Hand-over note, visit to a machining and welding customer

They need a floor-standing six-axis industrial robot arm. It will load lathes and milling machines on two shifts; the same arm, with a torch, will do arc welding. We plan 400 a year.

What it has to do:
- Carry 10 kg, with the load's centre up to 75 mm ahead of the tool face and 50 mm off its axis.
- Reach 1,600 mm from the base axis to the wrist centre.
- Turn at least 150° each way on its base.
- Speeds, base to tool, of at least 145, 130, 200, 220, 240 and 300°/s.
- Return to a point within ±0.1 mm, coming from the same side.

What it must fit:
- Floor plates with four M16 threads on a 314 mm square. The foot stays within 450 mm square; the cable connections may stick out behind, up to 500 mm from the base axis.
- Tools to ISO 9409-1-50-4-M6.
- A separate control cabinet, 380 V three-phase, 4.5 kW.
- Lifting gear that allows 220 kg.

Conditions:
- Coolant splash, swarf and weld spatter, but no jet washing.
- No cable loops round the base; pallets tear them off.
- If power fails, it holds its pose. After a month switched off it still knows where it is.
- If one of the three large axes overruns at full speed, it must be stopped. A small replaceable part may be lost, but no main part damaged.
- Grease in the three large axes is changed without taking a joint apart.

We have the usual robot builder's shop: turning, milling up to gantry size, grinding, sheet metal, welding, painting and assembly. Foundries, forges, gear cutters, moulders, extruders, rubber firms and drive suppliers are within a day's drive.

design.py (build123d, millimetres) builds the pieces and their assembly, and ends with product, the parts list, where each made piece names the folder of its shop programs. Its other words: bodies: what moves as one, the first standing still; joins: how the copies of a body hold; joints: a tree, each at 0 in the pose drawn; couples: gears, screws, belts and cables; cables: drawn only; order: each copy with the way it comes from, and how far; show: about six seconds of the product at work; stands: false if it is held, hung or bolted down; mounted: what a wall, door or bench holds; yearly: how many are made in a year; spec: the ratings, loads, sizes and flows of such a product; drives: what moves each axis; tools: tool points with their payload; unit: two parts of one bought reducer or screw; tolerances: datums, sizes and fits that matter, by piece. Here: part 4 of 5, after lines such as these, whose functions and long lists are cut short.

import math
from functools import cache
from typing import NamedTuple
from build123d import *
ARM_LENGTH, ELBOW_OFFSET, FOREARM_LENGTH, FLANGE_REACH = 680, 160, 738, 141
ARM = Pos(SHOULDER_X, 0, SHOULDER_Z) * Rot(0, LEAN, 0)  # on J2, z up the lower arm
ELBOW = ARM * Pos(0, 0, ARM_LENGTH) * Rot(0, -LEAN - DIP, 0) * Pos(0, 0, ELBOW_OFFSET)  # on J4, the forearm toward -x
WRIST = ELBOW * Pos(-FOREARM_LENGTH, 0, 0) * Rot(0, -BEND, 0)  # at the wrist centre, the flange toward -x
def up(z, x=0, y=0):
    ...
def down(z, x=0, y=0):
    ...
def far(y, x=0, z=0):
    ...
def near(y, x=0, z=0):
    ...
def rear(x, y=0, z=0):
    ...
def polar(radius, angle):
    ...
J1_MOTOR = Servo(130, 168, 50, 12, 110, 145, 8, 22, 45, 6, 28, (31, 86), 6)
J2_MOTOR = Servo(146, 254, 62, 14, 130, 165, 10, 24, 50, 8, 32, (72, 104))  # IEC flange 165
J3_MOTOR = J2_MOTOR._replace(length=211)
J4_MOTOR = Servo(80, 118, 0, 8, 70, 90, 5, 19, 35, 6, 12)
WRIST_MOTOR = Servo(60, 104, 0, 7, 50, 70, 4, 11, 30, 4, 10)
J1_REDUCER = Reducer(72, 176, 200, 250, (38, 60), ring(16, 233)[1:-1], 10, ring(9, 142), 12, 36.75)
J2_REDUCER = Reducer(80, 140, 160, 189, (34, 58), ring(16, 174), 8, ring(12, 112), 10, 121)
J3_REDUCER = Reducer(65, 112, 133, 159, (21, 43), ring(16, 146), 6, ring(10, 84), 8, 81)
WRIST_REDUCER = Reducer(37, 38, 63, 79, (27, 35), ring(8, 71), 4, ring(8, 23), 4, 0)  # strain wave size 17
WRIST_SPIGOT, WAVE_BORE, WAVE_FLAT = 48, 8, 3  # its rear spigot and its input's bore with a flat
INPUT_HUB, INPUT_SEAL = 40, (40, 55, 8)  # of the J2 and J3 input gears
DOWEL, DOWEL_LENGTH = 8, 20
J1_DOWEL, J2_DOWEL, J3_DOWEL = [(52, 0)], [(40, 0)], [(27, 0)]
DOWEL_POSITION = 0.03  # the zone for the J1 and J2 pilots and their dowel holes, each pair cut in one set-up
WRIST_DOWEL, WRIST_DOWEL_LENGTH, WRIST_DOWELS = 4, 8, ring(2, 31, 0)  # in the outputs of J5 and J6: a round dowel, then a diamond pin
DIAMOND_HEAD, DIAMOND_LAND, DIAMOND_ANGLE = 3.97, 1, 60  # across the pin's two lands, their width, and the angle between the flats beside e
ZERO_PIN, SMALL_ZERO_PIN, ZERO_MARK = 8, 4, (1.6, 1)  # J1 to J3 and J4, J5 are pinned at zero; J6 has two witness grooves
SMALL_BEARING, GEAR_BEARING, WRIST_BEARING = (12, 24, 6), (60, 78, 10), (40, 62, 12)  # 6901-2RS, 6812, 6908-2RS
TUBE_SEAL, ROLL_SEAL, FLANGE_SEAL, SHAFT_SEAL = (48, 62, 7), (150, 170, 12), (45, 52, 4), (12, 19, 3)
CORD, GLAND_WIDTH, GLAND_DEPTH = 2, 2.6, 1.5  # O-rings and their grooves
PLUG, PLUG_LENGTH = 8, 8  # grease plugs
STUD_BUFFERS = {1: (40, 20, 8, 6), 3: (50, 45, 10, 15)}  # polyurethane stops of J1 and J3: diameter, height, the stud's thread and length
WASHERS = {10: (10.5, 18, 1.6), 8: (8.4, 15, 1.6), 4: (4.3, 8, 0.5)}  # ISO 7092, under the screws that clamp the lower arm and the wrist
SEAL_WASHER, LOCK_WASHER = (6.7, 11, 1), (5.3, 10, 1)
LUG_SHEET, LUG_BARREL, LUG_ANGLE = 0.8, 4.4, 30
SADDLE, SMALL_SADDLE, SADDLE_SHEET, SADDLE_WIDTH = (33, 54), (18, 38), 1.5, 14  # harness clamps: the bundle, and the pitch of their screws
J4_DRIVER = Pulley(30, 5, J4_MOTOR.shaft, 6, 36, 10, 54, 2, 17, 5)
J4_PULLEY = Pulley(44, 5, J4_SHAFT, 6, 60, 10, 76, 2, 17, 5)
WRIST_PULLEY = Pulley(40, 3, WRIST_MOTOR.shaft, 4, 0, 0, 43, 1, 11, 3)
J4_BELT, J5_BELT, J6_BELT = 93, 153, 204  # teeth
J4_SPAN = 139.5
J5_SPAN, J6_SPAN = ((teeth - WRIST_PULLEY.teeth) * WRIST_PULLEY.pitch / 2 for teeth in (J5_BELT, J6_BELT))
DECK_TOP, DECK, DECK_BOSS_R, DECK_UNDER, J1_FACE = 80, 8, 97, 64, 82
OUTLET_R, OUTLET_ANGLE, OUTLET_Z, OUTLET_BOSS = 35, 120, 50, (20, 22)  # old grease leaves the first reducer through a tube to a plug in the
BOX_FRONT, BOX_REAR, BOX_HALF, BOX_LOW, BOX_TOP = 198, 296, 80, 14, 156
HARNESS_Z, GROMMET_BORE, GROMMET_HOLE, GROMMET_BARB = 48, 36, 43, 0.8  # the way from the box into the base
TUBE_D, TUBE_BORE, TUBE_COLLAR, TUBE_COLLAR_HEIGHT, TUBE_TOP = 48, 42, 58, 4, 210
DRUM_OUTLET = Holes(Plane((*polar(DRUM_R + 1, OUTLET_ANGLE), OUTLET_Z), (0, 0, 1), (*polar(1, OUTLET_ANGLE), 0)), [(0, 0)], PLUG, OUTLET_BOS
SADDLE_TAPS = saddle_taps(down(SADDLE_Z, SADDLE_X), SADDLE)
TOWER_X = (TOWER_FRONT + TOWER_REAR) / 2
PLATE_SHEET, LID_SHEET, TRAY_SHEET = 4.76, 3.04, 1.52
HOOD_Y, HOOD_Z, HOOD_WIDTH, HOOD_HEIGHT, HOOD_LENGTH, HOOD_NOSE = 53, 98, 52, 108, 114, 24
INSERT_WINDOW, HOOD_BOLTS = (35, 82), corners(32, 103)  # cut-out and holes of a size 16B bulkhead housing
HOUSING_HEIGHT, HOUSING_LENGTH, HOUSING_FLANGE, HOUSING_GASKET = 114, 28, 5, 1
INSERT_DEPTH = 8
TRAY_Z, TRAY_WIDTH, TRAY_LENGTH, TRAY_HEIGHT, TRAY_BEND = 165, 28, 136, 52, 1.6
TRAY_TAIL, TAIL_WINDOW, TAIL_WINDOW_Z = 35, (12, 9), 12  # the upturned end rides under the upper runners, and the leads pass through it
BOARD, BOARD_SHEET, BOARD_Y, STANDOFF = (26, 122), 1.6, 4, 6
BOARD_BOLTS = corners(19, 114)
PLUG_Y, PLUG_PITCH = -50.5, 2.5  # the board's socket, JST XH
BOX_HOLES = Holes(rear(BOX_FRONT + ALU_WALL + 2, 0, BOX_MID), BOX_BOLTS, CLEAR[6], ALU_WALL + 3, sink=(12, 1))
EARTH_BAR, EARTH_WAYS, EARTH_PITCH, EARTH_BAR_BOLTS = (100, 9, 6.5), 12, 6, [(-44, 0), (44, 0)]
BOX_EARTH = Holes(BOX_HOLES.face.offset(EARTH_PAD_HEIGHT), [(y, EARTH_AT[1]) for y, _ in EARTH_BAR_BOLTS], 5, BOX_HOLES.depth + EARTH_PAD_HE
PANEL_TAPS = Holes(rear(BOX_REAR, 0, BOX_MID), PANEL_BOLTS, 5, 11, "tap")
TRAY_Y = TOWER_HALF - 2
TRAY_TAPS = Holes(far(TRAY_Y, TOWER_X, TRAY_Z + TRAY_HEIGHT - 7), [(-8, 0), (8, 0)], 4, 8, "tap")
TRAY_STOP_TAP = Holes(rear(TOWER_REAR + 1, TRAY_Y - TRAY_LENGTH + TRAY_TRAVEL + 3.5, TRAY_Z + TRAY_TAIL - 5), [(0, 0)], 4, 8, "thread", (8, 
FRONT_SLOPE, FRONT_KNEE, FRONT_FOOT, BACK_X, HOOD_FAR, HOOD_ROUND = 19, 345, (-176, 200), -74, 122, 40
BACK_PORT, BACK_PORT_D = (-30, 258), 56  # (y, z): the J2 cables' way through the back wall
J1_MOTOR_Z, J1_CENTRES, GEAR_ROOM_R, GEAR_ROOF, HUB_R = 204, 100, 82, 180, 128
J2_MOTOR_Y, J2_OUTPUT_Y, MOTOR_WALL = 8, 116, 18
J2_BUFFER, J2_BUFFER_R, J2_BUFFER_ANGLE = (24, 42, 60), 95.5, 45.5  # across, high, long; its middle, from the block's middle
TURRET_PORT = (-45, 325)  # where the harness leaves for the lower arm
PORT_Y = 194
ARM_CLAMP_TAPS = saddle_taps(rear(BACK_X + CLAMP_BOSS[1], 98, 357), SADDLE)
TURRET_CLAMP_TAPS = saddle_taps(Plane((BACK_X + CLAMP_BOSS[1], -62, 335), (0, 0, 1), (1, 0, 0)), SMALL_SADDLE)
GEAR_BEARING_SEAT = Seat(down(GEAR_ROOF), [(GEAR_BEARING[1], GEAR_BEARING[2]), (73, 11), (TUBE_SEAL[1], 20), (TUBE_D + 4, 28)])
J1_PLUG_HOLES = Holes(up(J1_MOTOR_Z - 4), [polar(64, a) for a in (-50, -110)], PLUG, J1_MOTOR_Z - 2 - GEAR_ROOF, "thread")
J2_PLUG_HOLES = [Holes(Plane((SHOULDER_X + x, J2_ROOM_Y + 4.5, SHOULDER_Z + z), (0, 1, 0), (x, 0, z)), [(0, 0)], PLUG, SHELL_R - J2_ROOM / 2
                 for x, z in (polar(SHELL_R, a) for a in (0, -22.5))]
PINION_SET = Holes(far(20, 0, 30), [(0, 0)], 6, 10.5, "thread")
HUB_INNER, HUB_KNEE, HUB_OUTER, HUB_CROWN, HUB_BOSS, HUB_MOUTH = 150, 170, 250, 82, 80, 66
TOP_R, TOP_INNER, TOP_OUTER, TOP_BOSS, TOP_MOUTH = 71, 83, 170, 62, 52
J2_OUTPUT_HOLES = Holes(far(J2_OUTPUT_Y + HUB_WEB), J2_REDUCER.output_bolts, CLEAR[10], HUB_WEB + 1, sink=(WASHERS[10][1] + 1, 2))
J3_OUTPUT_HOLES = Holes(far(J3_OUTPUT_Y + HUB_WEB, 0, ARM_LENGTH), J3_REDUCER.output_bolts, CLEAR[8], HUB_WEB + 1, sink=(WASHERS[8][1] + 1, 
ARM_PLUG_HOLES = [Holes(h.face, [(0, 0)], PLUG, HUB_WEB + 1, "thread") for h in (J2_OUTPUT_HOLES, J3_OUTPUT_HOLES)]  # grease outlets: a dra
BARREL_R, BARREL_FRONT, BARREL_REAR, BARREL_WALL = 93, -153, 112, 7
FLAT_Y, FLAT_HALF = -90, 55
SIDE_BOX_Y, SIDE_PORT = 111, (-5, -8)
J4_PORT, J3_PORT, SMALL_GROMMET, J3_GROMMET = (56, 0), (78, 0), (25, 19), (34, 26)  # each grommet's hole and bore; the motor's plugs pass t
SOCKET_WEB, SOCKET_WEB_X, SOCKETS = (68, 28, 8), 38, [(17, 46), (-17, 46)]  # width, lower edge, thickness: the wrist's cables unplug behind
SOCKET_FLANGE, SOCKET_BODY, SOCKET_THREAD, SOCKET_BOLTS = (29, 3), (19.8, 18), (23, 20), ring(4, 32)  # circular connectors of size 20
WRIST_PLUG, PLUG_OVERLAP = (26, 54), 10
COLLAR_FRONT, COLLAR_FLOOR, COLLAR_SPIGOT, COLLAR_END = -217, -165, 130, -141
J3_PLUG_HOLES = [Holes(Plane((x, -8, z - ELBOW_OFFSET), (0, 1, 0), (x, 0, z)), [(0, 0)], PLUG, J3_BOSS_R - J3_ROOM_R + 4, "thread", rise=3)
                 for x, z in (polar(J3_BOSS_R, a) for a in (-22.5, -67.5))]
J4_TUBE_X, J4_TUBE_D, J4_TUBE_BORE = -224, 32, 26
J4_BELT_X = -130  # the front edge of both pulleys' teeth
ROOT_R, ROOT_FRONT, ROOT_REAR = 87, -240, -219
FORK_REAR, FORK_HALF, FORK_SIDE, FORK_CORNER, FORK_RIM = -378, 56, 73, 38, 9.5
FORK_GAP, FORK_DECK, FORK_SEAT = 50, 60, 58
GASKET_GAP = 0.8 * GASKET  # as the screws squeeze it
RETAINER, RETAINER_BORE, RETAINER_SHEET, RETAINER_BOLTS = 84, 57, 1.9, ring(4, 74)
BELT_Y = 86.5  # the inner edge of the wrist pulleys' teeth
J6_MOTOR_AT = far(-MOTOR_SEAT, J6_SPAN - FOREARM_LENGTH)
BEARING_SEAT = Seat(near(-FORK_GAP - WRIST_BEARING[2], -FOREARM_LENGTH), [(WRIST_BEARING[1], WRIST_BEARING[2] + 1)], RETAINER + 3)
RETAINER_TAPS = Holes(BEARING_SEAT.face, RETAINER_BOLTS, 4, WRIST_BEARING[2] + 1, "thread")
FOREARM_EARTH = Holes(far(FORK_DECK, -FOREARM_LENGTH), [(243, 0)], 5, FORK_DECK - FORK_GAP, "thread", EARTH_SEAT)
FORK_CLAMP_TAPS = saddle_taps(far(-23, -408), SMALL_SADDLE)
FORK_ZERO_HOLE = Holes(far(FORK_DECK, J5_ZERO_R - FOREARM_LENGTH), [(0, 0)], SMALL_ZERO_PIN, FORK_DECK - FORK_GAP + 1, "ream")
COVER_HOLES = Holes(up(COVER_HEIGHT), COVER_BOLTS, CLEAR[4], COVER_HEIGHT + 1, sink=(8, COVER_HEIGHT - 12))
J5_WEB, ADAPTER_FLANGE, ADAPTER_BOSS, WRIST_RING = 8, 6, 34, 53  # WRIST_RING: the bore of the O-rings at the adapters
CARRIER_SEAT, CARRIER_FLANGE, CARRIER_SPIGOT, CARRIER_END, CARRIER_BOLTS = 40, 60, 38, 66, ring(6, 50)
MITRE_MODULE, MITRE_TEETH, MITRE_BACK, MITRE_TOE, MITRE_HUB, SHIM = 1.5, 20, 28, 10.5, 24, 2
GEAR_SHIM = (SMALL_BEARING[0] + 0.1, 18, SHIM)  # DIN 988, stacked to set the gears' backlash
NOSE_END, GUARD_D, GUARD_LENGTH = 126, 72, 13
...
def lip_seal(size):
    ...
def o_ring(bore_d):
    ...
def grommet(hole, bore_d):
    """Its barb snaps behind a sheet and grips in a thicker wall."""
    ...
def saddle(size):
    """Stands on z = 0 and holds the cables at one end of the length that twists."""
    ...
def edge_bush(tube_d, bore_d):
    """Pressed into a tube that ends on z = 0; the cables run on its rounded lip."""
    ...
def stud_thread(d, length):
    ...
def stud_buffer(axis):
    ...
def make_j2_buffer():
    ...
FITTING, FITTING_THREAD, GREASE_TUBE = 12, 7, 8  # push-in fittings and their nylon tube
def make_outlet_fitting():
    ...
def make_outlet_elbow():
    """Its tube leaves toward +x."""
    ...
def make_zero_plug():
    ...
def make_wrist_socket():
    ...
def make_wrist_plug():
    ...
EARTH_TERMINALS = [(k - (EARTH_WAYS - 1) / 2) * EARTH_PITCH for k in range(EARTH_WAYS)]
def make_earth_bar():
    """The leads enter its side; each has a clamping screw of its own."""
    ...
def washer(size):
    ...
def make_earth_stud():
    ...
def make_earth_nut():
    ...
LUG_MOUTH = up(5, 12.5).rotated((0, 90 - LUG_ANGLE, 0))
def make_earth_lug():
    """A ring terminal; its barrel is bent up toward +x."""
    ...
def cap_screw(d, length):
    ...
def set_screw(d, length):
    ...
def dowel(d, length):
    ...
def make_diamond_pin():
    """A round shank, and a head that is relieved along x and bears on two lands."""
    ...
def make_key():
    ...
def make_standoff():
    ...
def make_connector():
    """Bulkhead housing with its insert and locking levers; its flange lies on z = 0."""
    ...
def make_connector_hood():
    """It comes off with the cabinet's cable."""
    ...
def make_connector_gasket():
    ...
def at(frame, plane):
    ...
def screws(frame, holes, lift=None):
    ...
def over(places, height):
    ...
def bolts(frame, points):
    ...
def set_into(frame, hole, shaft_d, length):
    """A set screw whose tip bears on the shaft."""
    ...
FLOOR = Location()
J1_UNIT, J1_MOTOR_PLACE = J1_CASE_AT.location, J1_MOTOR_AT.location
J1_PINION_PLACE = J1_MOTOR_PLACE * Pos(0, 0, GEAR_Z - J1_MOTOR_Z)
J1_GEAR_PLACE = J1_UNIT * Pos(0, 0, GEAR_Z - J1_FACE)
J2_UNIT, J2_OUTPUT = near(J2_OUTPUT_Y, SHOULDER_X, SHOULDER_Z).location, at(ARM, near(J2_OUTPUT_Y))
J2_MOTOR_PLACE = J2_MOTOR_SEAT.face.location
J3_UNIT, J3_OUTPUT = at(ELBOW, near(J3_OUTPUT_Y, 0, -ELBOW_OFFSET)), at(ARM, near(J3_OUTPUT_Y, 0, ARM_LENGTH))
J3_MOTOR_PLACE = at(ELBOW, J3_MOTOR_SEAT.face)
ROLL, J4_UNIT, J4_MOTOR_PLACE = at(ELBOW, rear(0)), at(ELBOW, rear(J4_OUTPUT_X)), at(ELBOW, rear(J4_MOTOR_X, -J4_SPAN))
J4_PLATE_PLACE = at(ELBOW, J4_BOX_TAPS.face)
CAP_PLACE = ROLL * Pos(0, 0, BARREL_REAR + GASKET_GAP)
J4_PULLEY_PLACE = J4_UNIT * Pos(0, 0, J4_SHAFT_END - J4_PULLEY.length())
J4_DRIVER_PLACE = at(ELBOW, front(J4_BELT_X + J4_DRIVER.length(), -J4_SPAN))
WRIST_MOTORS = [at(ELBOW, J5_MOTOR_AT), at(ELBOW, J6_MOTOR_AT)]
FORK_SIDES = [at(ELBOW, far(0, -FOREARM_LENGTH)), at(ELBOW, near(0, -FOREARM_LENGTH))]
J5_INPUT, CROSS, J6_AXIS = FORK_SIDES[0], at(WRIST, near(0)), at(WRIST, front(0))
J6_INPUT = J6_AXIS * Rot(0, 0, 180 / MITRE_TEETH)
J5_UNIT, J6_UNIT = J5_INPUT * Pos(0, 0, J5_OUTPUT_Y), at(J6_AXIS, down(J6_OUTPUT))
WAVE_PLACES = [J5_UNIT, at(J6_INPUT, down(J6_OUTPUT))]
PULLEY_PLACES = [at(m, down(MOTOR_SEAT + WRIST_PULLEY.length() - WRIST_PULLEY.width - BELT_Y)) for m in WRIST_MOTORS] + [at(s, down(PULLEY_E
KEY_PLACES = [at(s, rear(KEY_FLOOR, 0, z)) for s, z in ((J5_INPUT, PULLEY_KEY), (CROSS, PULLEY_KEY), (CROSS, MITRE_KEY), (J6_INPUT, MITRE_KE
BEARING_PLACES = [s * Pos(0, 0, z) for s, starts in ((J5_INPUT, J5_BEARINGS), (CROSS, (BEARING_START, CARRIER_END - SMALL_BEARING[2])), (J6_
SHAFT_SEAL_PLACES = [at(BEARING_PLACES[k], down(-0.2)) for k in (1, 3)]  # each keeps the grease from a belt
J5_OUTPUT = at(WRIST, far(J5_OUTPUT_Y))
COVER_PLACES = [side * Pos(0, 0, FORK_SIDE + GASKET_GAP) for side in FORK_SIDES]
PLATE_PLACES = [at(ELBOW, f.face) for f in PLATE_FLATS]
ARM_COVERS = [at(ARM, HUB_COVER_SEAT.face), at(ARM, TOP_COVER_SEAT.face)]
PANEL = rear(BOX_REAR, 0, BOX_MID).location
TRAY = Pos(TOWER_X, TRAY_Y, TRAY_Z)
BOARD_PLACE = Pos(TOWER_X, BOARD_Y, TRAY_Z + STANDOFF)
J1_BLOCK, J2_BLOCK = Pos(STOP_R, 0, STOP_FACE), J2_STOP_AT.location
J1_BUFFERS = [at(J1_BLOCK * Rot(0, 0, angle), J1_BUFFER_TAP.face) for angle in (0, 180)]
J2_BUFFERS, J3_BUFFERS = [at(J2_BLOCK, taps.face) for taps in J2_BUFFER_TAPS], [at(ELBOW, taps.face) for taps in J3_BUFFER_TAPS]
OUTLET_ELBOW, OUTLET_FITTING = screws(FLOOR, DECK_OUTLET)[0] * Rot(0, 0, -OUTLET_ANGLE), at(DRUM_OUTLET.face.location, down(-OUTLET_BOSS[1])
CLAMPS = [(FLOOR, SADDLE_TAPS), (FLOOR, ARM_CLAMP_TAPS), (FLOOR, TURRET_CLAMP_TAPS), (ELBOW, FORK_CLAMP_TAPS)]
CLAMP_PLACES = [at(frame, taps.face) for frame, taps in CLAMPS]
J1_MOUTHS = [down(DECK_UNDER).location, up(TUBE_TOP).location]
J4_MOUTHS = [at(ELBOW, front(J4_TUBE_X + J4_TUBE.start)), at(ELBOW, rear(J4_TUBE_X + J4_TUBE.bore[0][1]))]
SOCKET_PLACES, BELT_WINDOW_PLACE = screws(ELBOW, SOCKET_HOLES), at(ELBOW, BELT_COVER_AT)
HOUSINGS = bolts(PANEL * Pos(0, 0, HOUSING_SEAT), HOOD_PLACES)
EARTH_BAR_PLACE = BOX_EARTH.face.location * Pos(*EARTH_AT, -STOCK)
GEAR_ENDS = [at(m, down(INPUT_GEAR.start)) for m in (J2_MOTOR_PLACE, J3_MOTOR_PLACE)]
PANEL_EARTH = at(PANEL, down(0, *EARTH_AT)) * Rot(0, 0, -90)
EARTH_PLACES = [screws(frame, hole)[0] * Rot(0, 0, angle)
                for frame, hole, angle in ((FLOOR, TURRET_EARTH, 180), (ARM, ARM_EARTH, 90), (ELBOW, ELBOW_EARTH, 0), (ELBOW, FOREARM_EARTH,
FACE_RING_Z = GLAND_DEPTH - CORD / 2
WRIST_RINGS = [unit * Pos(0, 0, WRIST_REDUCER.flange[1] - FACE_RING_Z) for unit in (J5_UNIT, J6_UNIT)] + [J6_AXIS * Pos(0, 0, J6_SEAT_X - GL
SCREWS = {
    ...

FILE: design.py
    "Retainer screw": (4, 10, screws(ELBOW, RETAINER_TAPS, RETAINER_SHEET)),
    "J6 case screw": (4, 50, screws(J6_AXIS, NOSE_HOLES)),
    "J6 output screw": (4, 16, screws(J6_AXIS, J6_OUTPUT_HOLES)),
    "Side cover screw": (4, 20, [p for c in COVER_PLACES for p in screws(c, COVER_HOLES)]),
    "Clamp screw": (5, 10, [p for frame, taps in CLAMPS for p in screws(frame, taps, SADDLE_SHEET)]),
    "Box screw": (6, 16, screws(FLOOR, BOX_HOLES)),
    "Earth screw": (5, 8, over(EARTH_PLACES[:-1], LUG_SHEET + LOCK_WASHER[2])),
    "Earth bar screw": (5, 14, over(screws(FLOOR, BOX_EARTH), EARTH_BAR[2])),
    "Panel screw": (5, 14, screws(FLOOR, PANEL_TAPS, PLATE_SHEET)),
    "Connector screw": (4, 10, [p for housing in over(HOUSINGS, HOUSING_FLANGE) for p in bolts(housing, HOOD_BOLTS)]),
    "Tray screw": (4, 8, screws(FLOOR, TRAY_TAPS, TRAY_SHEET)),
    "Tray stop screw": (4, 14, screws(FLOOR, TRAY_STOP_TAP)),
    "Board screw": (3, 6, bolts(BOARD_PLACE * Pos(0, 0, BOARD_SHEET), BOARD_BOLTS)),
}
SET_SCREWS = {
    "Pinion set screw": (6, 8, [set_into(J1_PINION_PLACE, PINION_SET, J1_MOTOR.shaft, 8)]),
    "J4 set screw": (5, 6, [set_into(p, w.set_hole(), w.bore, 6) for p, w in ((J4_DRIVER_PLACE, J4_DRIVER), (J4_PULLEY_PLACE, J4_PULLEY))]),
    "Pulley set screw": (3, 10, [set_into(p, WRIST_PULLEY.set_hole(), WRIST_PULLEY.bore if k < 2 else SHAFT_END, 10) for k, p in enumerate(PULLEY_PLACES)]),
    "Mitre set screw": (4, 6, [set_into(s, MITRE_SET, SHAFT_END, 6) for s in (CROSS, J6_INPUT)]),
    "Wave set screw": (3, 10, [set_into(p, WAVE_SET, 2 * WAVE_FLAT, 10) for p in WAVE_PLACES]),
    "Grease plug": (PLUG, PLUG_LENGTH, [p for frame, groups in ((FLOOR, [J1_PLUG_HOLES, *J2_PLUG_HOLES, DRUM_OUTLET]), (ELBOW, J3_PLUG_HOLES), (WRIST, [WRIST_PLUG_HOLES]), (ARM, ARM_PLUG_HOLES))
                                        for holes in groups for p in screws(frame, holes, -0.5)]),
}


def fitted(name):
    d, length, places = {**SCREWS, **SET_SCREWS}[name]
    return [place * (cap_screw if name in SCREWS else set_screw)(d, length) for place in places]


if __name__ == "__main__":
    side_cover, gasket, motor_plate = make_side_cover(), make_cover_gasket(), make_motor_plate()
    assembly = Compound(children=[
        FLOOR * make_base(),  # Base-1
        FLOOR * make_rear_box(),  # Rear box-1
        EARTH_BAR_PLACE * make_earth_bar(),  # Earth bar-1
        *[place * make_earth_lug() for place in EARTH_PLACES],  # Earth lug
        *[place * washer(LOCK_WASHER) for place in over(EARTH_PLACES, LUG_SHEET)],  # Earth washer
        PANEL_EARTH * Pos(0, 0, -PLATE_SHEET) * make_earth_stud(),  # Earth stud-1
        PANEL_EARTH * Pos(0, 0, LUG_SHEET + LOCK_WASHER[2]) * make_earth_nut(),  # Earth nut-1
        PANEL * make_connector_plate(),  # Connector plate-1
        *[place * make_connector_gasket() for place in bolts(PANEL * Pos(0, 0, PLATE_SHEET), HOOD_PLACES)],  # Connector gasket
        HOUSINGS[0] * make_connector(),  # Connector-1
        HOUSINGS[0] * make_connector_hood(),  # Hood-1
        HOUSINGS[1] * make_connector(),  # Signal connector-1
        HOUSINGS[1] * make_connector_hood(),  # Signal hood-1
        TRAY * make_battery_tray(),  # Battery tray-1
        *[place * make_standoff() for place in bolts(TRAY, TRAY_HOLES)],  # Standoff
        BOARD_PLACE * make_battery_board(),  # Battery board-1
        *[place * saddle(SADDLE) for place in CLAMP_PLACES[:2]],  # Harness clamp
        *[place * saddle(SMALL_SADDLE) for place in CLAMP_PLACES[2:]],  # Small clamp
        *[place * edge_bush(TUBE_D, TUBE_BORE) for place in J1_MOUTHS],  # J1 tube bush
        *[place * edge_bush(J4_TUBE_D, J4_TUBE_BORE) for place in J4_MOUTHS],  # J4 tube bush
        OUTLET_ELBOW * make_outlet_elbow(),  # Outlet elbow-1
        OUTLET_FITTING * make_outlet_fitting(),  # Outlet fitting-1
        J1_BLOCK * make_j1_stop_block(),  # J1 stop block-1
        *[place * stud_buffer(1) for place in J1_BUFFERS],  # J1 buffer

        Pos(0, 0, J1_FACE) * make_j1_cable_tube(),  # J1 cable tube-1
        Pos(0, 0, J1_FACE - TUBE_COLLAR_HEIGHT - GLAND_DEPTH / 2) * o_ring(TUBE_D),  # Tube O-ring-1
        Pos(0, 0, J1_FACE) * make_j1_output(),  # J1 reducer carrier-1
        Pos(0, 0, J1_FACE + FACE_RING_Z) * o_ring(J1_FACE_RING),  # J1 face O-ring-1
        J1_UNIT * cycloid_case(J1_REDUCER),  # J1 reducer case-1
        J1_UNIT * Pos(0, 0, spigot_groove(J1_REDUCER)) * o_ring(J1_REDUCER.body - 2 * GLAND_DEPTH),  # J1 case O-ring-1
        J1_UNIT * make_j1_input_sleeve(),  # J1 reducer input-1
        J1_GEAR_PLACE * make_j1_centre_gear(),  # J1 centre gear-1
        Pos(0, 0, GEAR_ROOF) * bearing_inner(GEAR_BEARING),  # Gear bearing inner-1
        Pos(0, 0, GEAR_ROOF) * bearing_outer(GEAR_BEARING),  # Gear bearing outer-1
        down(GEAR_ROOF + GEAR_BEARING_SEAT.steps[2][1]).location * lip_seal(TUBE_SEAL),  # Tube seal-1
        FLOOR * make_turret(),  # Turret-1
        J1_MOTOR_PLACE * servo_case(J1_MOTOR),  # J1 motor-1
        J1_MOTOR_PLACE * servo_rotor(J1_MOTOR),  # J1 motor rotor-1
        J1_MOTOR_PLACE * Pos(0, 0, -GLAND_DEPTH / 2) * o_ring(J1_MOTOR.pilot),  # J1 motor O-ring-1
        J1_PINION_PLACE * make_j1_pinion(),  # J1 pinion-1
        J2_MOTOR_PLACE * servo_case(J2_MOTOR),  # J2 motor-1
        J2_MOTOR_PLACE * servo_rotor(J2_MOTOR),  # J2 motor rotor-1
        J2_MOTOR_PLACE * make_input_gear(),  # J2 reducer input-1
        J2_UNIT * cycloid_case(J2_REDUCER),  # J2 reducer case-1
        J2_UNIT * Pos(0, 0, spigot_groove(J2_REDUCER)) * o_ring(J2_REDUCER.body - 2 * GLAND_DEPTH),  # J2 case O-ring-1
        J2_OUTPUT * make_j2_output(),  # J2 reducer carrier-1
        *[at(m, down(-MOTOR_WALL / 2)) * lip_seal(INPUT_SEAL) for m in (J2_MOTOR_PLACE, J3_MOTOR_PLACE)],  # Input seal
        *[place * Pos(0, 0, FACE_RING_Z) * o_ring(FACE_RING) for place in (J2_OUTPUT, J3_OUTPUT)],  # Face O-ring
        *[place * Pos(*spot[0], -DOWEL_LENGTH / 2) * dowel(DOWEL, DOWEL_LENGTH) for place, spot in ((Pos(0, 0, J1_FACE), J1_DOWEL), (J2_OUTPUT, J2_DOWEL), (J3_OUTPUT, J3_DOWEL))],  # Dowel
        ARM * make_lower_arm(),  # Lower arm-1
        J2_BLOCK * make_j2_stop_block(),  # J2 stop block-1
        *[place * make_j2_buffer() for place in J2_BUFFERS],  # J2 buffer
        *[place * stud_buffer(3) for place in J3_BUFFERS],  # J3 buffer
        *[place * washer(WASHERS[10]) for place in screws(ARM, J2_OUTPUT_HOLES)],  # J2 washer
        *[place * washer(WASHERS[8]) for place in screws(ARM, J3_OUTPUT_HOLES)],  # J3 washer
        *[place * washer(SEAL_WASHER) for place in GEAR_ENDS],  # Seal washer
        ARM_COVERS[0] * make_shoulder_cover(),  # Shoulder cover-1
        ARM_COVERS[1] * make_elbow_cover(),  # Elbow cover-1
        *[place * grommet(GROMMET_HOLE, GROMMET_BORE) for place in (far(PORT_Y, *TURRET_PORT).location, *[c * Pos(0, 0, LID_SHEET) for c in ARM_COVERS], at(ELBOW, far(SIDE_BOX_Y, *SIDE_PORT)),
                                                                     rear(BOX_HOLES.face.origin.X, 0, HARNESS_Z).location)],  # Grommet
        at(ELBOW, near(FLAT_Y, *J4_PORT)) * grommet(*SMALL_GROMMET),  # Small grommet-1
        at(ELBOW, down(-BARREL_R, *J3_PORT)) * grommet(*J3_GROMMET),  # J3 grommet-1
        SOCKET_PLACES[0] * make_wrist_socket(),  # Wrist power socket-1
        SOCKET_PLACES[0] * make_wrist_plug(),  # Wrist power plug-1
        SOCKET_PLACES[1] * make_wrist_socket(),  # Wrist signal socket-1
        SOCKET_PLACES[1] * make_wrist_plug(),  # Wrist signal plug-1
        J3_OUTPUT * make_j3_output(),  # J3 reducer carrier-1
        J3_UNIT * cycloid_case(J3_REDUCER),  # J3 reducer case-1
        J3_UNIT * Pos(0, 0, spigot_groove(J3_REDUCER)) * o_ring(J3_REDUCER.body - 2 * GLAND_DEPTH),  # J3 case O-ring-1
        J3_MOTOR_PLACE * make_input_gear(),  # J3 reducer input-1
        J3_MOTOR_PLACE * servo_case(J3_MOTOR),  # J3 motor-1
        J3_MOTOR_PLACE * servo_rotor(J3_MOTOR),  # J3 motor rotor-1
        ELBOW * make_elbow_housing(),  # Elbow housing-1
        ROLL * Pos(0, 0, BARREL_REAR) * make_cap_gasket(),  # Cap gasket-1
        CAP_PLACE * make_rear_cap(),  # Rear cap-1
        ROLL * make_collar(),  # Collar-1
        ROLL * Pos(0, 0, COLLAR_FRONT + 1) * lip_seal(ROLL_SEAL),  # Roll seal-1
        J4_PLATE_PLACE * make_j4_motor_plate(),  # J4 motor plate-1
        J4_MOTOR_PLACE * servo_case(J4_MOTOR),  # J4 motor-1
        J4_MOTOR_PLACE * servo_rotor(J4_MOTOR),  # J4 motor rotor-1
        J4_DRIVER_PLACE * pulley(J4_DRIVER),  # J4 motor pulley-1
        J4_PULLEY_PLACE * pulley(J4_PULLEY),  # J4 pulley-1
        ROLL * Pos(0, 0, J4_BELT_X + 1) * Rot(0, 0, 180) * belt(J4_PULLEY, J4_DRIVER, J4_SPAN, J4_PULLEY.width - 2),  # J4 belt-1
        BELT_WINDOW_PLACE * make_belt_gasket(),  # Belt gasket-1
        BELT_WINDOW_PLACE * Pos(0, 0, GASKET_GAP) * make_belt_cover(),  # Belt cover-1
        J4_UNIT * make_j4_case(),  # J4 reducer case-1
        J4_UNIT * make_j4_wave_generator(),  # J4 wave generator-1
        J4_UNIT * make_j4_output(),  # J4 reducer output-1
        ROLL * Pos(0, 0, J4_TUBE_X) * make_j4_cable_tube(),  # J4 cable tube-1
        ELBOW * make_forearm(),  # Forearm-1
        at(ELBOW, FORK_ZERO_HOLE.face) * make_zero_plug(),  # Zero plug-1
        *[place * side_cover for place in COVER_PLACES],  # Side cover
        *[side * Pos(0, 0, FORK_SIDE) * gasket for side in FORK_SIDES],  # Cover gasket
        *[place * motor_plate for place in PLATE_PLACES],  # Motor plate
        *[place * servo_case(WRIST_MOTOR) for place in WRIST_MOTORS],  # Wrist motor
        *[place * servo_rotor(WRIST_MOTOR) for place in WRIST_MOTORS],  # Wrist motor rotor
        *[place * pulley(WRIST_PULLEY) for place in PULLEY_PLACES],  # Wrist pulley
        FORK_SIDES[0] * Pos(0, 0, BELT_Y + 1) * belt(WRIST_PULLEY, WRIST_PULLEY, J5_SPAN, WRIST_PULLEY.width - 2),  # J5 belt-1
        FORK_SIDES[1] * Pos(0, 0, BELT_Y + 1) * belt(WRIST_PULLEY, WRIST_PULLEY, J6_SPAN, WRIST_PULLEY.width - 2),  # J6 belt-1
        J5_UNIT * make_wrist_unit_case(),  # J5 reducer case-1
        WAVE_PLACES[0] * make_wrist_wave_generator(),  # J5 wave generator-1
        J5_OUTPUT * make_wrist_unit_output(),  # J5 reducer output-1
        *[face * Pos(*WRIST_DOWELS[0], -WRIST_DOWEL_LENGTH / 2) * dowel(WRIST_DOWEL, WRIST_DOWEL_LENGTH) for face in (J5_OUTPUT, J6_UNIT)],  # Wrist dowel
        *[face * Pos(*WRIST_DOWELS[1], -WRIST_DOWEL_LENGTH / 2) * make_diamond_pin() for face in (J5_OUTPUT, J6_UNIT)],  # Diamond pin
        *[place * washer(WASHERS[4]) for place in screws(WRIST, J5_OUTPUT_HOLES)],  # J5 washer
        *[place * o_ring(WRIST_RING) for place in WRIST_RINGS],  # Wrist O-ring
        J5_INPUT * Pos(0, 0, J5_ADAPTER_Y) * make_j5_adapter(),  # J5 adapter-1
        J5_INPUT * make_j5_shaft(),  # J5 shaft-1
        *[place * bearing_inner(SMALL_BEARING) for place in BEARING_PLACES],  # Shaft bearing inner
        *[place * bearing_outer(SMALL_BEARING) for place in BEARING_PLACES],  # Shaft bearing outer
        *[place * lip_seal(SHAFT_SEAL) for place in SHAFT_SEAL_PLACES],  # Shaft seal
        J5_INPUT * Pos(0, 0, BELT_Y - SHIM) * washer(GEAR_SHIM),  # Pulley shim-1
        *[place * make_key() for place in KEY_PLACES],  # Key
        WRIST * make_wrist_body(),  # Wrist body-1
        CROSS * make_bearing_carrier(),  # Bearing carrier-1
        CROSS * Pos(0, 0, CARRIER_SEAT - GLAND_DEPTH / 2) * o_ring(CARRIER_SPIGOT),  # Carrier O-ring-1
        CROSS * Pos(0, 0, FORK_GAP) * bearing_inner(WRIST_BEARING),  # Wrist bearing inner-1
        CROSS * Pos(0, 0, FORK_GAP) * bearing_outer(WRIST_BEARING),  # Wrist bearing outer-1
        at(ELBOW, BEARING_SEAT.face) * make_bearing_retainer(),  # Bearing retainer-1
        CROSS * make_cross_shaft(),  # Cross shaft-1
        *[place * make_mitre_gear() for place in (CROSS, J6_INPUT)],  # Mitre gear
        *[place * Pos(0, 0, MITRE_BACK) * washer(GEAR_SHIM) for place in (CROSS, J6_INPUT)],  # Gear shim
        J6_INPUT * make_j6_shaft(),  # J6 shaft-1
        J6_AXIS * make_j6_adapter(),  # J6 adapter-1
        J6_UNIT * make_wrist_unit_case(),  # J6 reducer case-1
        WAVE_PLACES[1] * make_wrist_wave_generator(),  # J6 wave generator-1
        J6_UNIT * make_wrist_unit_output(),  # J6 reducer output-1
        J6_AXIS * make_nose(),  # Nose-1
        at(J6_AXIS, down(NOSE_END)) * lip_seal(FLANGE_SEAL),  # Flange seal-1
        J6_AXIS * make_tool_flange(),  # Tool flange-1
        J6_AXIS * make_flange_guard(),  # Flange guard-1
        *fitted("J1 output screw"),  # J1 output screw
        *fitted("J1 case screw"),  # J1 case screw
        *fitted("Centre gear screw"),  # Centre gear screw
        *fitted("J1 motor screw"),  # J1 motor screw
        *fitted("J1 stop screw"),  # J1 stop screw
        *fitted("J2 stop screw"),  # J2 stop screw
        *fitted("Buffer screw"),  # Buffer screw
        *fitted("J2 case screw"),  # J2 case screw
        *fitted("J2 motor screw"),  # J2 motor screw
        *fitted("J2 output screw"),  # J2 output screw
        *fitted("Input gear screw"),  # Input gear screw
        *fitted("J3 case screw"),  # J3 case screw
        *fitted("J3 motor screw"),  # J3 motor screw
        *fitted("J3 output screw"),  # J3 output screw
        *fitted("Arm cover screw"),  # Arm cover screw
        *fitted("Collar screw"),  # Collar screw
        *fitted("J4 case screw"),  # J4 case screw
        *fitted("J4 motor screw"),  # J4 motor screw
        *fitted("J4 plate screw"),  # J4 plate screw
        *fitted("J4 output screw"),  # J4 output screw
        *fitted("Belt cover screw"),  # Belt cover screw
        *fitted("Socket screw"),  # Socket screw
        *fitted("Rear cap screw"),  # Rear cap screw
        *fitted("Wrist motor screw"),  # Wrist motor screw
        *fitted("Motor plate screw"),  # Motor plate screw
        *fitted("J5 case screw"),  # J5 case screw
        *fitted("J5 output screw"),  # J5 output screw
        *fitted("Carrier screw"),  # Carrier screw
        *fitted("Retainer screw"),  # Retainer screw
        *fitted("J6 case screw"),  # J6 case screw
        *fitted("J6 output screw"),  # J6 output screw
        *fitted("Side cover screw"),  # Side cover screw
        *fitted("Clamp screw"),  # Clamp screw
        *fitted("Box screw"),  # Box screw
        *fitted("Earth screw"),  # Earth screw
        *fitted("Earth bar screw"),  # Earth bar screw
        *fitted("Panel screw"),  # Panel screw
        *fitted("Connector screw"),  # Connector screw
        *fitted("Tray screw"),  # Tray screw
        *fitted("Tray stop screw"),  # Tray stop screw
        *fitted("Board screw"),  # Board screw
        *fitted("Pinion set screw"),  # Pinion set screw
        *fitted("J4 set screw"),  # J4 set screw
        *fitted("Pulley set screw"),  # Pulley set screw
        *fitted("Mitre set screw"),  # Mitre set screw
        *fitted("Wave set screw"),  # Wave set screw
        *fitted("Grease plug"),  # Grease plug
    ])


# ================================================================ cables
def point(frame, x=0, y=0, z=0):
    return [round(v, 3) for v in (frame * Pos(x, y, z)).position]


def way(frame, x=0, y=0, z=0):
    return [round(v, 6) for v in ((frame * Pos(x, y, z)).position - frame.position).normalized()]


FRAMES = {"base": FLOOR, "turret": FLOOR, "lower arm": ARM, "elbow": ELBOW, "forearm": ELBOW}
X, Y, Z, MINUS_X, MINUS_Y, MINUS_Z = (1, 0, 0), (0, 1, 0), (0, 0, 1), (-1, 0, 0), (0, -1, 0), (0, 0, -1)
# The harness as (body, point, heading)
# It is torsion cable for 360 degrees a metre. J1 twists the 560 mm between the clamp under the deck and the two on the turret's back wall (295 degrees a metre);
# J4 twists the 580 mm between the plugs behind the rear cap and the clamp in the fork (310 degrees a metre).
def in_clamp(body, taps, size, ahead=1):
    """The bundle's middle at both edges of a clamp."""
    return [(body, tuple(taps.face.from_local_coords((ahead * x, 0, size[0] / 2))), tuple(taps.face.x_dir * ahead)) for x in (-SADDLE_WIDTH / 2, SADDLE_WIDTH / 2)]


INTO_TURRET = [("base", (BOX_FRONT + 12, 0, HARNESS_Z), MINUS_X), ("base", (BOX_FRONT - 12, 0, HARNESS_Z), MINUS_X), *in_clamp("base", SADDLE_TAPS, SADDLE, -1),
               ("base", (40, 0, DECK_UNDER - 42), MINUS_X), ("base", (0, 0, DECK_UNDER - 2), Z), ("turret", (0, 0, TUBE_TOP + 4), Z)]
INTO_HOOD = [("turret", (-8, -10, 346), Z), ("turret", (-32, -36, 382), (-0.66, -0.75, 0)), *in_clamp("turret", TURRET_CLAMP_TAPS, SMALL_SADDLE, -1)]
INTO_ARM = [("turret", (-12, 0, 300), (-0.25, 0, 1)), ("turret", (-36, 36, 360), (-0.35, 0.9, 0.25)), *in_clamp("turret", ARM_CLAMP_TAPS, SADDLE),
            ("turret", (TURRET_PORT[0], PORT_Y - 16, TURRET_PORT[1]), Y), ("turret", (TURRET_PORT[0], PORT_Y + 12, TURRET_PORT[1]), Y),
            ("turret", (-72, 292, 338), (-0.42, 0.62, 0.66)), ("turret", (-128, 324, 436), (-0.5, 0, 0.86)),
            ("lower arm", (0, HUB_OUTER + 8, 0), MINUS_Y), ("lower arm", (0, HUB_OUTER - 10, 0), MINUS_Y)]
INTO_ELBOW = [("lower arm", (0, 200, 46), Z), ("lower arm", (0, 222, 200), Z),
              ("lower arm", (0, 214, 440), (0, -0.08, 1)), ("lower arm", (0, 178, 545), (0, -0.6, 0.8)), ("lower arm", (0, 126, 604), (0, -0.5, 0.86)), ("lower arm", (0, 120, 640), Z),
              ("lower arm", (0, TOP_OUTER - 8, ARM_LENGTH), Y), ("lower arm", (0, TOP_OUTER + 10, ARM_LENGTH), Y), ("elbow", (0, 236, -92), Z),
              ("elbow", (SIDE_PORT[0], SIDE_BOX_Y + 40, SIDE_PORT[1]), MINUS_Y), ("elbow", (SIDE_PORT[0], SIDE_BOX_Y - 14, SIDE_PORT[1]), MINUS_Y)]
INTO_FORK = [("elbow", (60, 0, 0), MINUS_X), ("elbow", (-96, 0, 0), MINUS_X), ("forearm", (ROOT_FRONT - 8, 0, 0), MINUS_X), *in_clamp("forearm", FORK_CLAMP_TAPS, SMALL_SADDLE, -1)]
PLUG_REAR = SOCKET_WEB_X + SOCKET_THREAD[1] - PLUG_OVERLAP + WRIST_PLUG[1]


def strand(stations, spot=(0, 0), side=Y):
    """One cable's line through the stations, at its place in the bundle."""
    side, before, out = Vector(side), None, []
    for body, p, heading in stations:
        frame = FRAMES[body]
        ahead = Vector(way(frame, *heading))
        if before is not None and ahead.cross(before).length > 1e-6:
            side = side.rotate(Axis((0, 0, 0), before.cross(ahead)), before.get_angle(ahead))
        before = ahead
        out.append([body, [round(v, 2) for v in Vector(point(frame, *p)) + side * spot[0] + ahead.cross(side) * spot[1]], list(ahead)])
    return out


def to_socket(kind, spot):
    """From the elbow's side port to the back of the wrist's power or signal socket."""
    y, z = SOCKETS[kind]
    return strand([("elbow", (-30, y + 30, z - 14), (-0.1, -0.9, 0.4)), ("elbow", (SOCKET_WEB_X - SOCKET_BODY[1], y + spot[0], z + spot[1]), X)])


def from_plug(kind, spot, place):
    """From a plug behind the rear cap, in a loop and along the roll axis to the fork's clamp."""
    y, z = SOCKETS[kind]
    return strand([("elbow", (PLUG_REAR, y + spot[0], z + spot[1]), X), ("elbow", (PLUG_REAR + 26, 0.7 * y + spot[0], z / 2), MINUS_Z),
                   ("elbow", (PLUG_REAR, 0.4 * y + spot[0], -spot[1]), MINUS_X)]) + strand(INTO_FORK, place)


def cable(d, finish, line):
    return {"d": d, "finish": finish, "through": line}


def motor_cables(axis, kind):
    """kind 0: power and brake; 1: encoder and thermal protector. Those of J5 and J6 part at the elbow."""
    s = 2 * kind - 1
    motor, place, body = {1: (J1_MOTOR, J1_MOTOR_PLACE, "turret"), 2: (J2_MOTOR, J2_MOTOR_PLACE, "turret"), 3: (J3_MOTOR, J3_MOTOR_PLACE, "elbow"),
                          4: (J4_MOTOR, J4_MOTOR_PLACE, "elbow"), 5: (WRIST_MOTOR, WRIST_MOTORS[0], "forearm"), 6: (WRIST_MOTOR, WRIST_MOTORS[1], "forearm")}[axis]
    plug = servo_plugs(motor)[kind]
    if axis in (2, 3):  # angled plugs: the cables lie along the motor's underside
        plug = down(plug.origin.Z - motor.plug / 2, plug.origin.X, plug.origin.Y + 14)
    socket = at(place, plug)
    heavy, t = axis < 4 and not kind, (-1) ** axis
    spot = polar(4.8, 120 * axis) if heavy else polar(13.4, 40 * (axis + 2 if kind else axis - 4))
    line = [["base", [BOX_REAR - INSERT_DEPTH, -s * HOOD_Y + 6 * t, HOOD_Z - 40 + 8 * axis], list(MINUS_X)]] + strand(INTO_TURRET + (INTO_ARM + INTO_ELBOW if axis > 2 else []), spot)
    if axis < 3:
        line += strand(INTO_HOOD, (0, 6.3 * t) if kind else (4 * t, 0))
    x, y, z = (FRAMES[body].inverse() * socket).position
    line += strand({
        1: [("turret", (-10, -72 + 5 * s, 262), X), ("turret", (112 + 9 * s, -24 + 4 * s, 258), (0.7, 0.6, 0.3)), ("turret", (x + 32, y - 18, z - 38), Z)],
        2: [("turret", (-46, -50 + 5 * s, 288), (0, 0.4, -1)), ("turret", (BACK_X, BACK_PORT[0] + 6 * s, BACK_PORT[1]), (-1, 0.2, 0)), ("turret", (-112, -22 + 6 * s, 262), (-1, 0, 0.15)),
            ("turret", (-156 + 5 * s, -18, 318), Z), ("turret", (-130 + 5 * s, -10, z - 42), Z), ("turret", (-144 + 8 * s, -56, z), (-0.35, -0.94, 0)), ("turret", (x, y + 24, z), MINUS_Y)],
        3: [("elbow", (40, 28 + 5 * s, -26), (0.75, -0.55, -0.35)), ("elbow", (J3_PORT[0], 4.5 * s, 16 - BARREL_R), MINUS_Z), ("elbow", (J3_PORT[0], 4.5 * s, -4 - BARREL_R), MINUS_Z),
            ("elbow", (96, 5 * s, -170), MINUS_Z), ("elbow", (82 + 5 * s, -36, -224 + 4 * s), (-0.3, -0.9, -0.3)), ("elbow", (52 + 8 * s, -84, z + 4 * s), (-0.7, -0.7, 0)),
            ("elbow", (x, y + 16, z), MINUS_Y)],
        4: [("elbow", (24, 0, 5 * s - 28), (0.5, -0.85, 0)), ("elbow", (J4_PORT[0], FLAT_Y + 14, 4 * s), MINUS_Y), ("elbow", (J4_PORT[0], FLAT_Y - 4, 4.5 * s), MINUS_Y)],
    }.get(axis, []))
    lines = [line]
    if axis > 4:
        line += to_socket(kind, (3 * t, 0))
        lines.append(from_plug(kind, (3 * t, 0), (-3 * s, -3 * t)) + strand([("forearm", (J6_MOTOR_AT.origin.X + WRIST_MOTOR.frame / 2, y, z), MINUS_X)] * (axis == 5)))
    lines[-1].append([body, point(socket), way(socket, 0, 0, -1)])
    return [cable(8 if heavy else 6 if (axis, kind) == (4, 0) else 5, "black rubber", line) for line in lines]


def battery_lead(side, colour):
    """Its loop under the box's roof lets the tray come out to its stop."""
    x, z, level, tail = TOWER_X + side * PLUG_PITCH / 2, BOX_TOP - 20 + side, TRAY_Z + TAIL_WINDOW_Z, TRAY_Y - TRAY_LENGTH
    return cable(1.6, f"{colour} plastic", strand([
        ("base", (x, BOARD_Y + PLUG_Y - 5, level), MINUS_Y), ("base", (x, tail, level), MINUS_Y), ("base", (x, tail - 6, level - 6), MINUS_Z), ("base", (x, tail - 5, TRAY_Z - 8), MINUS_Z),
        ("base", (x - 14, -40, z), Y), ("base", (x - 22, 20, z), Y), ("base", (x - 6, 36, z), X), ("base", (x + 10, 20, z), MINUS_Y), ("base", (x + 14, -30, z), MINUS_Y),
        ("base", (BOX_REAR - INSERT_DEPTH, -HOOD_Y + 2 * side, HOOD_Z + 30), X)]))


def on_bar(terminal, ahead):
    """Where a lead leaves the earth bar, downward (-1) or upward (1)."""
    return ["base", point(EARTH_BAR_PLACE, EARTH_TERMINALS[terminal], ahead * EARTH_BAR[1] / 2, EARTH_BAR[2] / 2), [0, 0, ahead]]


def earth_leads():
    """Green, each on a terminal of its own: to the turret, lower arm, elbow, forearm, connector plate and power connector."""
    def lug(n, body):
        mouth = at(EARTH_PLACES[n], LUG_MOUTH)
        return [[body, point(mouth), way(mouth, 0, 0, -1)]]

    def with_harness(n, stations):
        return [on_bar(4 + n, -1), ["base", [BOX_FRONT + 26, EARTH_TERMINALS[4 + n], HARNESS_Z + 30], list(MINUS_Z)]] + strand(INTO_TURRET + stations, polar(14.2, 180 + 40 * n))

    fork, start = FOREARM_EARTH.points[0][0] - FOREARM_LENGTH, BOX_REAR - INSERT_DEPTH
    return [cable(3.4, "green plastic", line) for line in (
        with_harness(0, []) + strand(INTO_HOOD, (7, 7)) + strand([("turret", (-10, -56, 250), (0.9, 0.1, -0.4))]) + lug(0, "turret"),
        with_harness(1, INTO_ARM) + strand([("lower arm", (-24, 168, -36), MINUS_Y)]) + lug(1, "lower arm"),
        with_harness(2, INTO_ARM + INTO_ELBOW[:-1]) + lug(2, "elbow"),
        with_harness(3, INTO_ARM + INTO_ELBOW) + to_socket(0, (0, -4)),
        from_plug(0, (0, -4), (0, 6.5)) + strand([("forearm", (fork + 50, 24, 0), Y), ("forearm", (fork + 50, FORK_DECK - 8, 0), Y), ("forearm", (fork + 31, FORK_DECK + 10, 0), MINUS_X)]) + lug(3, "forearm"),
        [on_bar(3, 1)] + strand([("base", (start - 40, -8, HOOD_Z + 42), X)]) + lug(4, "base"),
        [on_bar(-1, 1)] + strand([("base", (start - 46, HOOD_Y - 14, HOOD_Z + 38), X), ("base", (start, HOOD_Y, HOOD_Z + 36), X)]))]


def grease_tube():
    """Nylon, from the first reducer's outlet to the plug in the drum."""
    return cable(GREASE_TUBE, "white plastic", [["base", point(OUTLET_ELBOW, 20, 0, DECK_UNDER - OUTLET_Z), way(OUTLET_ELBOW, *X)], ["base", point(OUTLET_FITTING, 0, 0, 16), way(OUTLET_FITTING, *MINUS_Z)]])

# ================================================================ the product
def named(name, *numbers):
    return [f"{name}-{n}" for n in numbers or range(1, len({**SCREWS, **SET_SCREWS}[name][2]) + 1)]


def span_of(name, first, last):
    return named(name, *range(first, last + 1))


def made(folder, material, finish):
    return {"folder": folder, "material": material, "finish": finish}


def bought(name, grams, finish="steel", material="steel", **more):
    return {"bought": name, "grams": grams, "finish": finish, "material": material, **more}


def put(copies, frame=FLOOR, come=Z, travel=60):
    return {"put": [copies] if isinstance(copies, str) else copies, "from": way(frame, *come), "travel": travel}


def drive_in(name, *numbers):
    """Screws that come from the same side."""
    length, places = {**SCREWS, **SET_SCREWS}[name][1:]
    return put(named(name, *numbers), places[numbers[0] - 1 if numbers else 0], Z, length + 6)


def lay_on(belt_copy):
    return {"put": [belt_copy], "in_place": "wound"}  # an endless belt is laid on slack and tensioned by sliding its motor's plate


def hinge(name, on, moves, frame, axis=Z, limits=None):
    return {"name": name, "type": "hinge", "on": on, "moves": moves, "at": point(frame), "axis": way(frame, *axis), **({"range": limits} if limits else {})}


ORANGE, MOTOR_BLACK = "#f5a326 paint", "#303030 paint"
IRON, CAST_ALU, BAR_ALU, SHEET_ALU = "ductile iron", "aluminium A356", "aluminium 6061-T6", "aluminium 5052-H32"
SERVO = "AC servo motor {} 220 V with shaft seal, 24 V brake, thermal protector and 23-bit absolute encoder"
MOTORS = {"J1 motor": (SERVO.format("130 frame 1.5 kW 7.2 N m"), 7400), "J2 motor": (SERVO.format("146 frame 1.5 kW 7.2 N m"), 9800),
          "J3 motor": (SERVO.format("146 frame 1 kW 4.8 N m"), 7200), "J4 motor": (SERVO.format("80 frame 400 W 1.27 N m"), 2500),
          "Wrist motor": (SERVO.format("60 frame 200 W 0.64 N m"), 1250)}
J1_NAME = "hollow cycloidal reducer 100C 36.75:1, 980 N m, with two angular-contact bearings"
J2_NAME = "cycloidal reducer 100N 121:1, 1000 N m, with two angular-contact bearings"
J3_NAME = "cycloidal reducer 42N 81:1, 412 N m, with two angular-contact bearings"
J4_NAME = "hollow strain wave reducer size 32 50:1, 99 N m, with crossed-roller bearing"
J5_NAME = "strain wave reducer size 17 80:1, 29 N m, with crossed-roller bearing"
J6_NAME = "strain wave reducer size 17 50:1, 21 N m, with crossed-roller bearing"
RUBBER = {"finish": "black rubber", "material": "rubber NBR"}
WRIST_CENTRE = at(ELBOW, up(0, -FOREARM_LENGTH))
J2_WASHERS, J3_WASHERS = span_of("J2 washer", 1, len(J2_REDUCER.output_bolts)), span_of("J3 washer", 1, len(J3_REDUCER.output_bolts))
J5_WASHERS = span_of("J5 washer", 1, len(WRIST_REDUCER.output_bolts))
BUFFER = {"finish": "black rubber", "material": "TPU"}
CONNECTOR_SET = "heavy-duty connector set size 16B: bulkhead housing with locking levers, hood, crimp contacts, {}"
POWER_SET = CONNECTOR_SET.format("four modules (twice 3 x 40 A with 4 x 10 A, 8 x 16 A, 12 x 10 A), coding 1")
SIGNAL_SET = CONNECTOR_SET.format("inserts 72 x 10 A, coding 2")
WRIST_POLES = {"power": "12 poles 400 V 5 A", "signal": "15 poles"}


def unit(axis, *parts):
    return [f"J{axis} {part}-1" for part in parts]


def bearing(n):
    return [f"Shaft bearing inner-{n}", f"Shaft bearing outer-{n}"]


def wrist_pins(n):
    return [f"Wrist dowel-{n}", f"Diamond pin-{n}"]


def dowelled(reducer, hole):
    """A reducer's pilot and the dowel hole in its floor, measured from that floor and from each other."""
    floor, pilot, pin = point(hole.face.location, 0, reducer.output / 2 - 3), point(hole.face.location, z=1), point(hole.places(-hole.depth / 2)[0])
    return {"datums": [floor, pilot, pin], "features": [{"at": spot, "d": d, "size": "H7", "position": DOWEL_POSITION} for spot, d in ((pilot, reducer.output), (pin, hole.d))]}


def wrist_connectors(part):
    return [f"Wrist {use} {part}-1" for use in WRIST_POLES]


def earth_point(n):
    return [f"Earth {part}-{n}" for part in ("lug", "washer", "screw")]


def wrist_drive(n):
    """A wrist motor on its slotted plate, with its pulley."""
    motor, pulley_place = WRIST_MOTORS[n - 1], PULLEY_PLACES[n - 1]
    return [{"group": f"wrist drive {n}", "steps": [
        put(f"Motor plate-{n}"), put([f"Wrist motor-{n}", f"Wrist motor rotor-{n}"], motor), drive_in("Wrist motor screw", *range(4 * n - 3, 4 * n + 1)),
        put(f"Wrist pulley-{n}", pulley_place, Z, 30), drive_in("Pulley set screw", n)]},
        put(f"@wrist drive {n}", motor, MINUS_Z, 140), lay_on(f"J{n + 4} belt-1"), drive_in("Motor plate screw", *range(4 * n - 3, 4 * n + 1))]


product = {
    "name": "Six-axis industrial robot arm, 10 kg, 1600 mm",
    "yearly": 400,
    "pieces": {
        "Base": made("base", IRON, ORANGE),
        "Rear box": made("rear_box", CAST_ALU, ORANGE),
        "Connector plate": made("connector_plate", "mild steel S235", ORANGE),
        "Battery tray": made("battery_tray", SHEET_ALU, ORANGE),
        "Battery board": made("battery_board", "FR4", "green"),
        "J1 cable tube": made("j1_cable_tube", "steel C45", "steel"),
        "J1 centre gear": made("j1_centre_gear", "case-hardening steel 16MnCr5", "steel"),
        "J1 pinion": made("j1_pinion", "case-hardening steel 16MnCr5", "steel"),
        "Turret": made("turret", IRON, ORANGE),
        "J1 stop block": made("j1_stop_block", "structural steel S355", "blackened steel"),
        "J2 stop block": made("j2_stop_block", "structural steel S355", "blackened steel"),
        "Lower arm": made("lower_arm", CAST_ALU, ORANGE),
        "Shoulder cover": made("shoulder_cover", SHEET_ALU, ORANGE),
        "Elbow cover": made("elbow_cover", SHEET_ALU, ORANGE),
        "Elbow housing": made("elbow_housing", CAST_ALU, ORANGE),
        "Rear cap": made("rear_cap", CAST_ALU, ORANGE),
        "Cap gasket": made("cap_gasket", "rubber NBR", "black rubber"),
        "Collar": made("collar", BAR_ALU, ORANGE),
        "J4 motor plate": made("j4_motor_plate", "mild steel S235", ORANGE),
        "Belt cover": made("belt_cover", "mild steel S235", ORANGE),
        "Belt gasket": made("belt_gasket", "rubber NBR", "black rubber"),
        "J4 cable tube": made("j4_cable_tube", "steel C45", "steel"),
        "Forearm": made("forearm", CAST_ALU, ORANGE),
        "Side cover": made("side_cover", CAST_ALU, ORANGE),
        "Cover gasket": made("cover_gasket", "rubber NBR", "black rubber"),
        "Motor plate": made("motor_plate", "mild steel S235", "zinc steel"),
        "J5 adapter": made("j5_adapter", BAR_ALU, "aluminium"),
        "J5 shaft": made("j5_shaft", "steel C45", "steel"),
        "Wrist body": made("wrist_body", CAST_ALU, ORANGE),
        "Bearing carrier": made("bearing_carrier", BAR_ALU, "aluminium"),
        "Bearing retainer": made("bearing_retainer", "mild steel S235", "zinc steel"),
        "Cross shaft": made("cross_shaft", "steel C45", "steel"),
        "J6 shaft": made("j6_shaft", "steel C45", "steel"),
        "J6 adapter": made("j6_adapter", BAR_ALU, "aluminium"),
        "Nose": made("nose", BAR_ALU, ORANGE),
        "Tool flange": made("tool_flange", "stainless steel 303", "stainless steel"),
        "Flange guard": made("flange_guard", "acetal (POM)", "black plastic"),
        **{name: bought(label, round(0.78 * grams), MOTOR_BLACK) for name, (label, grams) in MOTORS.items()},
        **{f"{name} rotor": bought(label, round(0.22 * grams), **({"threads": END_SCREW.threads()} if name in ("J2 motor", "J3 motor") else {})) for name, (label, grams) in MOTORS.items()},
        "J1 reducer case": bought(J1_NAME, 7400),
        "J1 reducer carrier": bought(J1_NAME, 11200, threads=output_taps(J1_REDUCER).threads()),
        "J1 reducer input": bought(J1_NAME, 900, threads=SLEEVE_TAPS.threads()),
        "J2 reducer case": bought(J2_NAME, 4200),
        "J2 reducer carrier": bought(J2_NAME, 7500, threads=output_taps(J2_REDUCER).threads()),
        "J2 reducer input": bought(J2_NAME, 420),
        "J3 reducer case": bought(J3_NAME, 2400),
        "J3 reducer carrier": bought(J3_NAME, 3700, threads=output_taps(J3_REDUCER).threads()),
        "J3 reducer input": bought(J3_NAME, 420),
        "J4 reducer case": bought(J4_NAME, 1100, threads=J4_UNIT_TAPS.threads()),
        "J4 reducer output": bought(J4_NAME, 1400),
        "J4 wave generator": bought(J4_NAME, 600),
        **{f"J{axis} {part}": bought(name, grams, **more) for axis, name in ((5, J5_NAME), (6, J6_NAME)) for part, grams, more in (
            ("reducer case", 430, {}), ("reducer output", 160, {"threads": output_taps(WRIST_REDUCER).threads()}), ("wave generator", 90, {"threads": WAVE_SET.threads()}))},
        **{name: bought(f"timing pulley HTD {w.teeth}-{w.pitch}M-{w.width - 2}, one flange, bore {w.bore} H7 with keyway", grams, "aluminium", BAR_ALU, threads=w.set_hole().threads())
           for name, w, grams in (("J4 motor pulley", J4_DRIVER, 86), ("J4 pulley", J4_PULLEY, 133), ("Wrist pulley", WRIST_PULLEY, 31))},
        **{name: bought(f"toothed belt HTD {teeth * w.pitch}-{w.pitch}M-{w.width - 2}", grams, **RUBBER)
           for name, teeth, w, grams in (("J4 belt", J4_BELT, J4_PULLEY, 28), ("J5 belt", J5_BELT, WRIST_PULLEY, 10), ("J6 belt", J6_BELT, WRIST_PULLEY, 13))},
        "Mitre gear": bought("mitre gear module 1.5, 20 teeth, hardened and lapped, bore 11 with keyway", 55, threads=MITRE_SET.threads()),
        **{name: bought("shim rings DIN 988 12 x 18, 2 in all", 2.2) for name in ("Gear shim", "Pulley shim")},
        "Key": bought("parallel key DIN 6885 A 4 x 4 x 10", 1.2),
        "Dowel": {"bought": f"ISO2338 {DOWEL}x{DOWEL_LENGTH}"},  # m6 in a reamed hole, shut in by the reducer
        "Wrist dowel": {"bought": f"ISO2338 {WRIST_DOWEL}x{WRIST_DOWEL_LENGTH}"},
        # pressed in by a slotted punch, with its lands square to the line from the round dowel
        "Diamond pin": bought(f"diamond locating pin, hardened, shank {WRIST_DOWEL} m6, head {DIAMOND_HEAD}, {WRIST_DOWEL_LENGTH} long", 0.6),
        "Standoff": {"bought": f"STANDOFF M3x{STANDOFF}"},
        "Shaft bearing inner": bought("deep-groove ball bearing 6901-2RS 12 x 24 x 6", 4),
        "Shaft bearing outer": bought("deep-groove ball bearing 6901-2RS 12 x 24 x 6", 7),
        "Gear bearing inner": bought("deep-groove ball bearing 6812 60 x 78 x 10", 42),
        "Gear bearing outer": bought("deep-groove ball bearing 6812 60 x 78 x 10", 62),
        "Wrist bearing inner": bought("deep-groove ball bearing 6908-2RS 40 x 62 x 12", 44),
        "Wrist bearing outer": bought("deep-groove ball bearing 6908-2RS 40 x 62 x 12", 68),
        **{name: bought("rotary shaft lip seal {} x {} x {}".format(*size), grams, **RUBBER)
           for name, size, grams in (("Tube seal", TUBE_SEAL, 14), ("Input seal", INPUT_SEAL, 15), ("Roll seal", ROLL_SEAL, 85), ("Flange seal", FLANGE_SEAL, 4), ("Shaft seal", SHAFT_SEAL, 1))},
        **{name: {"bought": f"ORING {d:g}x{CORD}"} for name, d in (
            ("Tube O-ring", TUBE_D), ("J1 face O-ring", J1_FACE_RING), ("Face O-ring", FACE_RING), ("J1 motor O-ring", J1_MOTOR.pilot), ("Wrist O-ring", WRIST_RING), ("Carrier O-ring", CARRIER_SPIGOT),
            *[(f"J{k} case O-ring", u.body - 2 * GLAND_DEPTH) for k, u in ((1, J1_REDUCER), (2, J2_REDUCER), (3, J3_REDUCER))])},
        **{name: bought(f"split multi-cable grommet with strain relief {bore_d} x {hole}", grams, **RUBBER)
           for name, (hole, bore_d), grams in (("Grommet", (GROMMET_HOLE, GROMMET_BORE), 8), ("J3 grommet", J3_GROMMET, 6), ("Small grommet", SMALL_GROMMET, 4))},
        **{name: bought(f"saddle cable clamp {size[0]} mm, rubber-lined", grams, "zinc steel")
           for name, size, grams in (("Harness clamp", SADDLE, 24), ("Small clamp", SMALL_SADDLE, 15))},
        **{name: bought(f"nylon edge bush for a tube of bore {d}", grams, "black plastic", "PA6") for name, d, grams in (("J1 tube bush", TUBE_BORE, 5), ("J4 tube bush", J4_TUBE_BORE, 3))},
        **{f"J{axis} buffer": bought("polyurethane stop buffer {} x {} with stud M{} x {}, {} Shore A".format(*STUD_BUFFERS[axis], shore), grams, **BUFFER, threads=stud_thread(*STUD_BUFFERS[axis][2:]))
           for axis, shore, grams in ((1, 95, 48), (3, 80, 140))},
        "J2 buffer": bought("polyurethane stop block {} x {} x {} on a steel foot, 95 Shore A".format(*J2_BUFFER), 85, **BUFFER),
        "Outlet elbow": bought(f"push-in swivel elbow M{PLUG} for tube {GREASE_TUBE}", 22, "nickel", "brass C360", threads=stud_thread(PLUG, FITTING_THREAD)),
        "Outlet fitting": bought(f"push-in fitting M{PLUG} for tube {GREASE_TUBE}", 12, "nickel", "brass C360", threads=stud_thread(PLUG, FITTING_THREAD)),
        "Zero plug": bought(f"rubber blanking plug for a hole of {SMALL_ZERO_PIN}", 0.2, **RUBBER),
        "J2 washer": bought("hardened washer ISO 7092 size 10, 300 HV", 2.1, "blackened steel"),
        "J3 washer": bought("hardened washer ISO 7092 size 8, 300 HV", 1.5, "blackened steel"),
        "J5 washer": bought("hardened washer ISO 7092 size 4, 300 HV", 0.15, "blackened steel"),
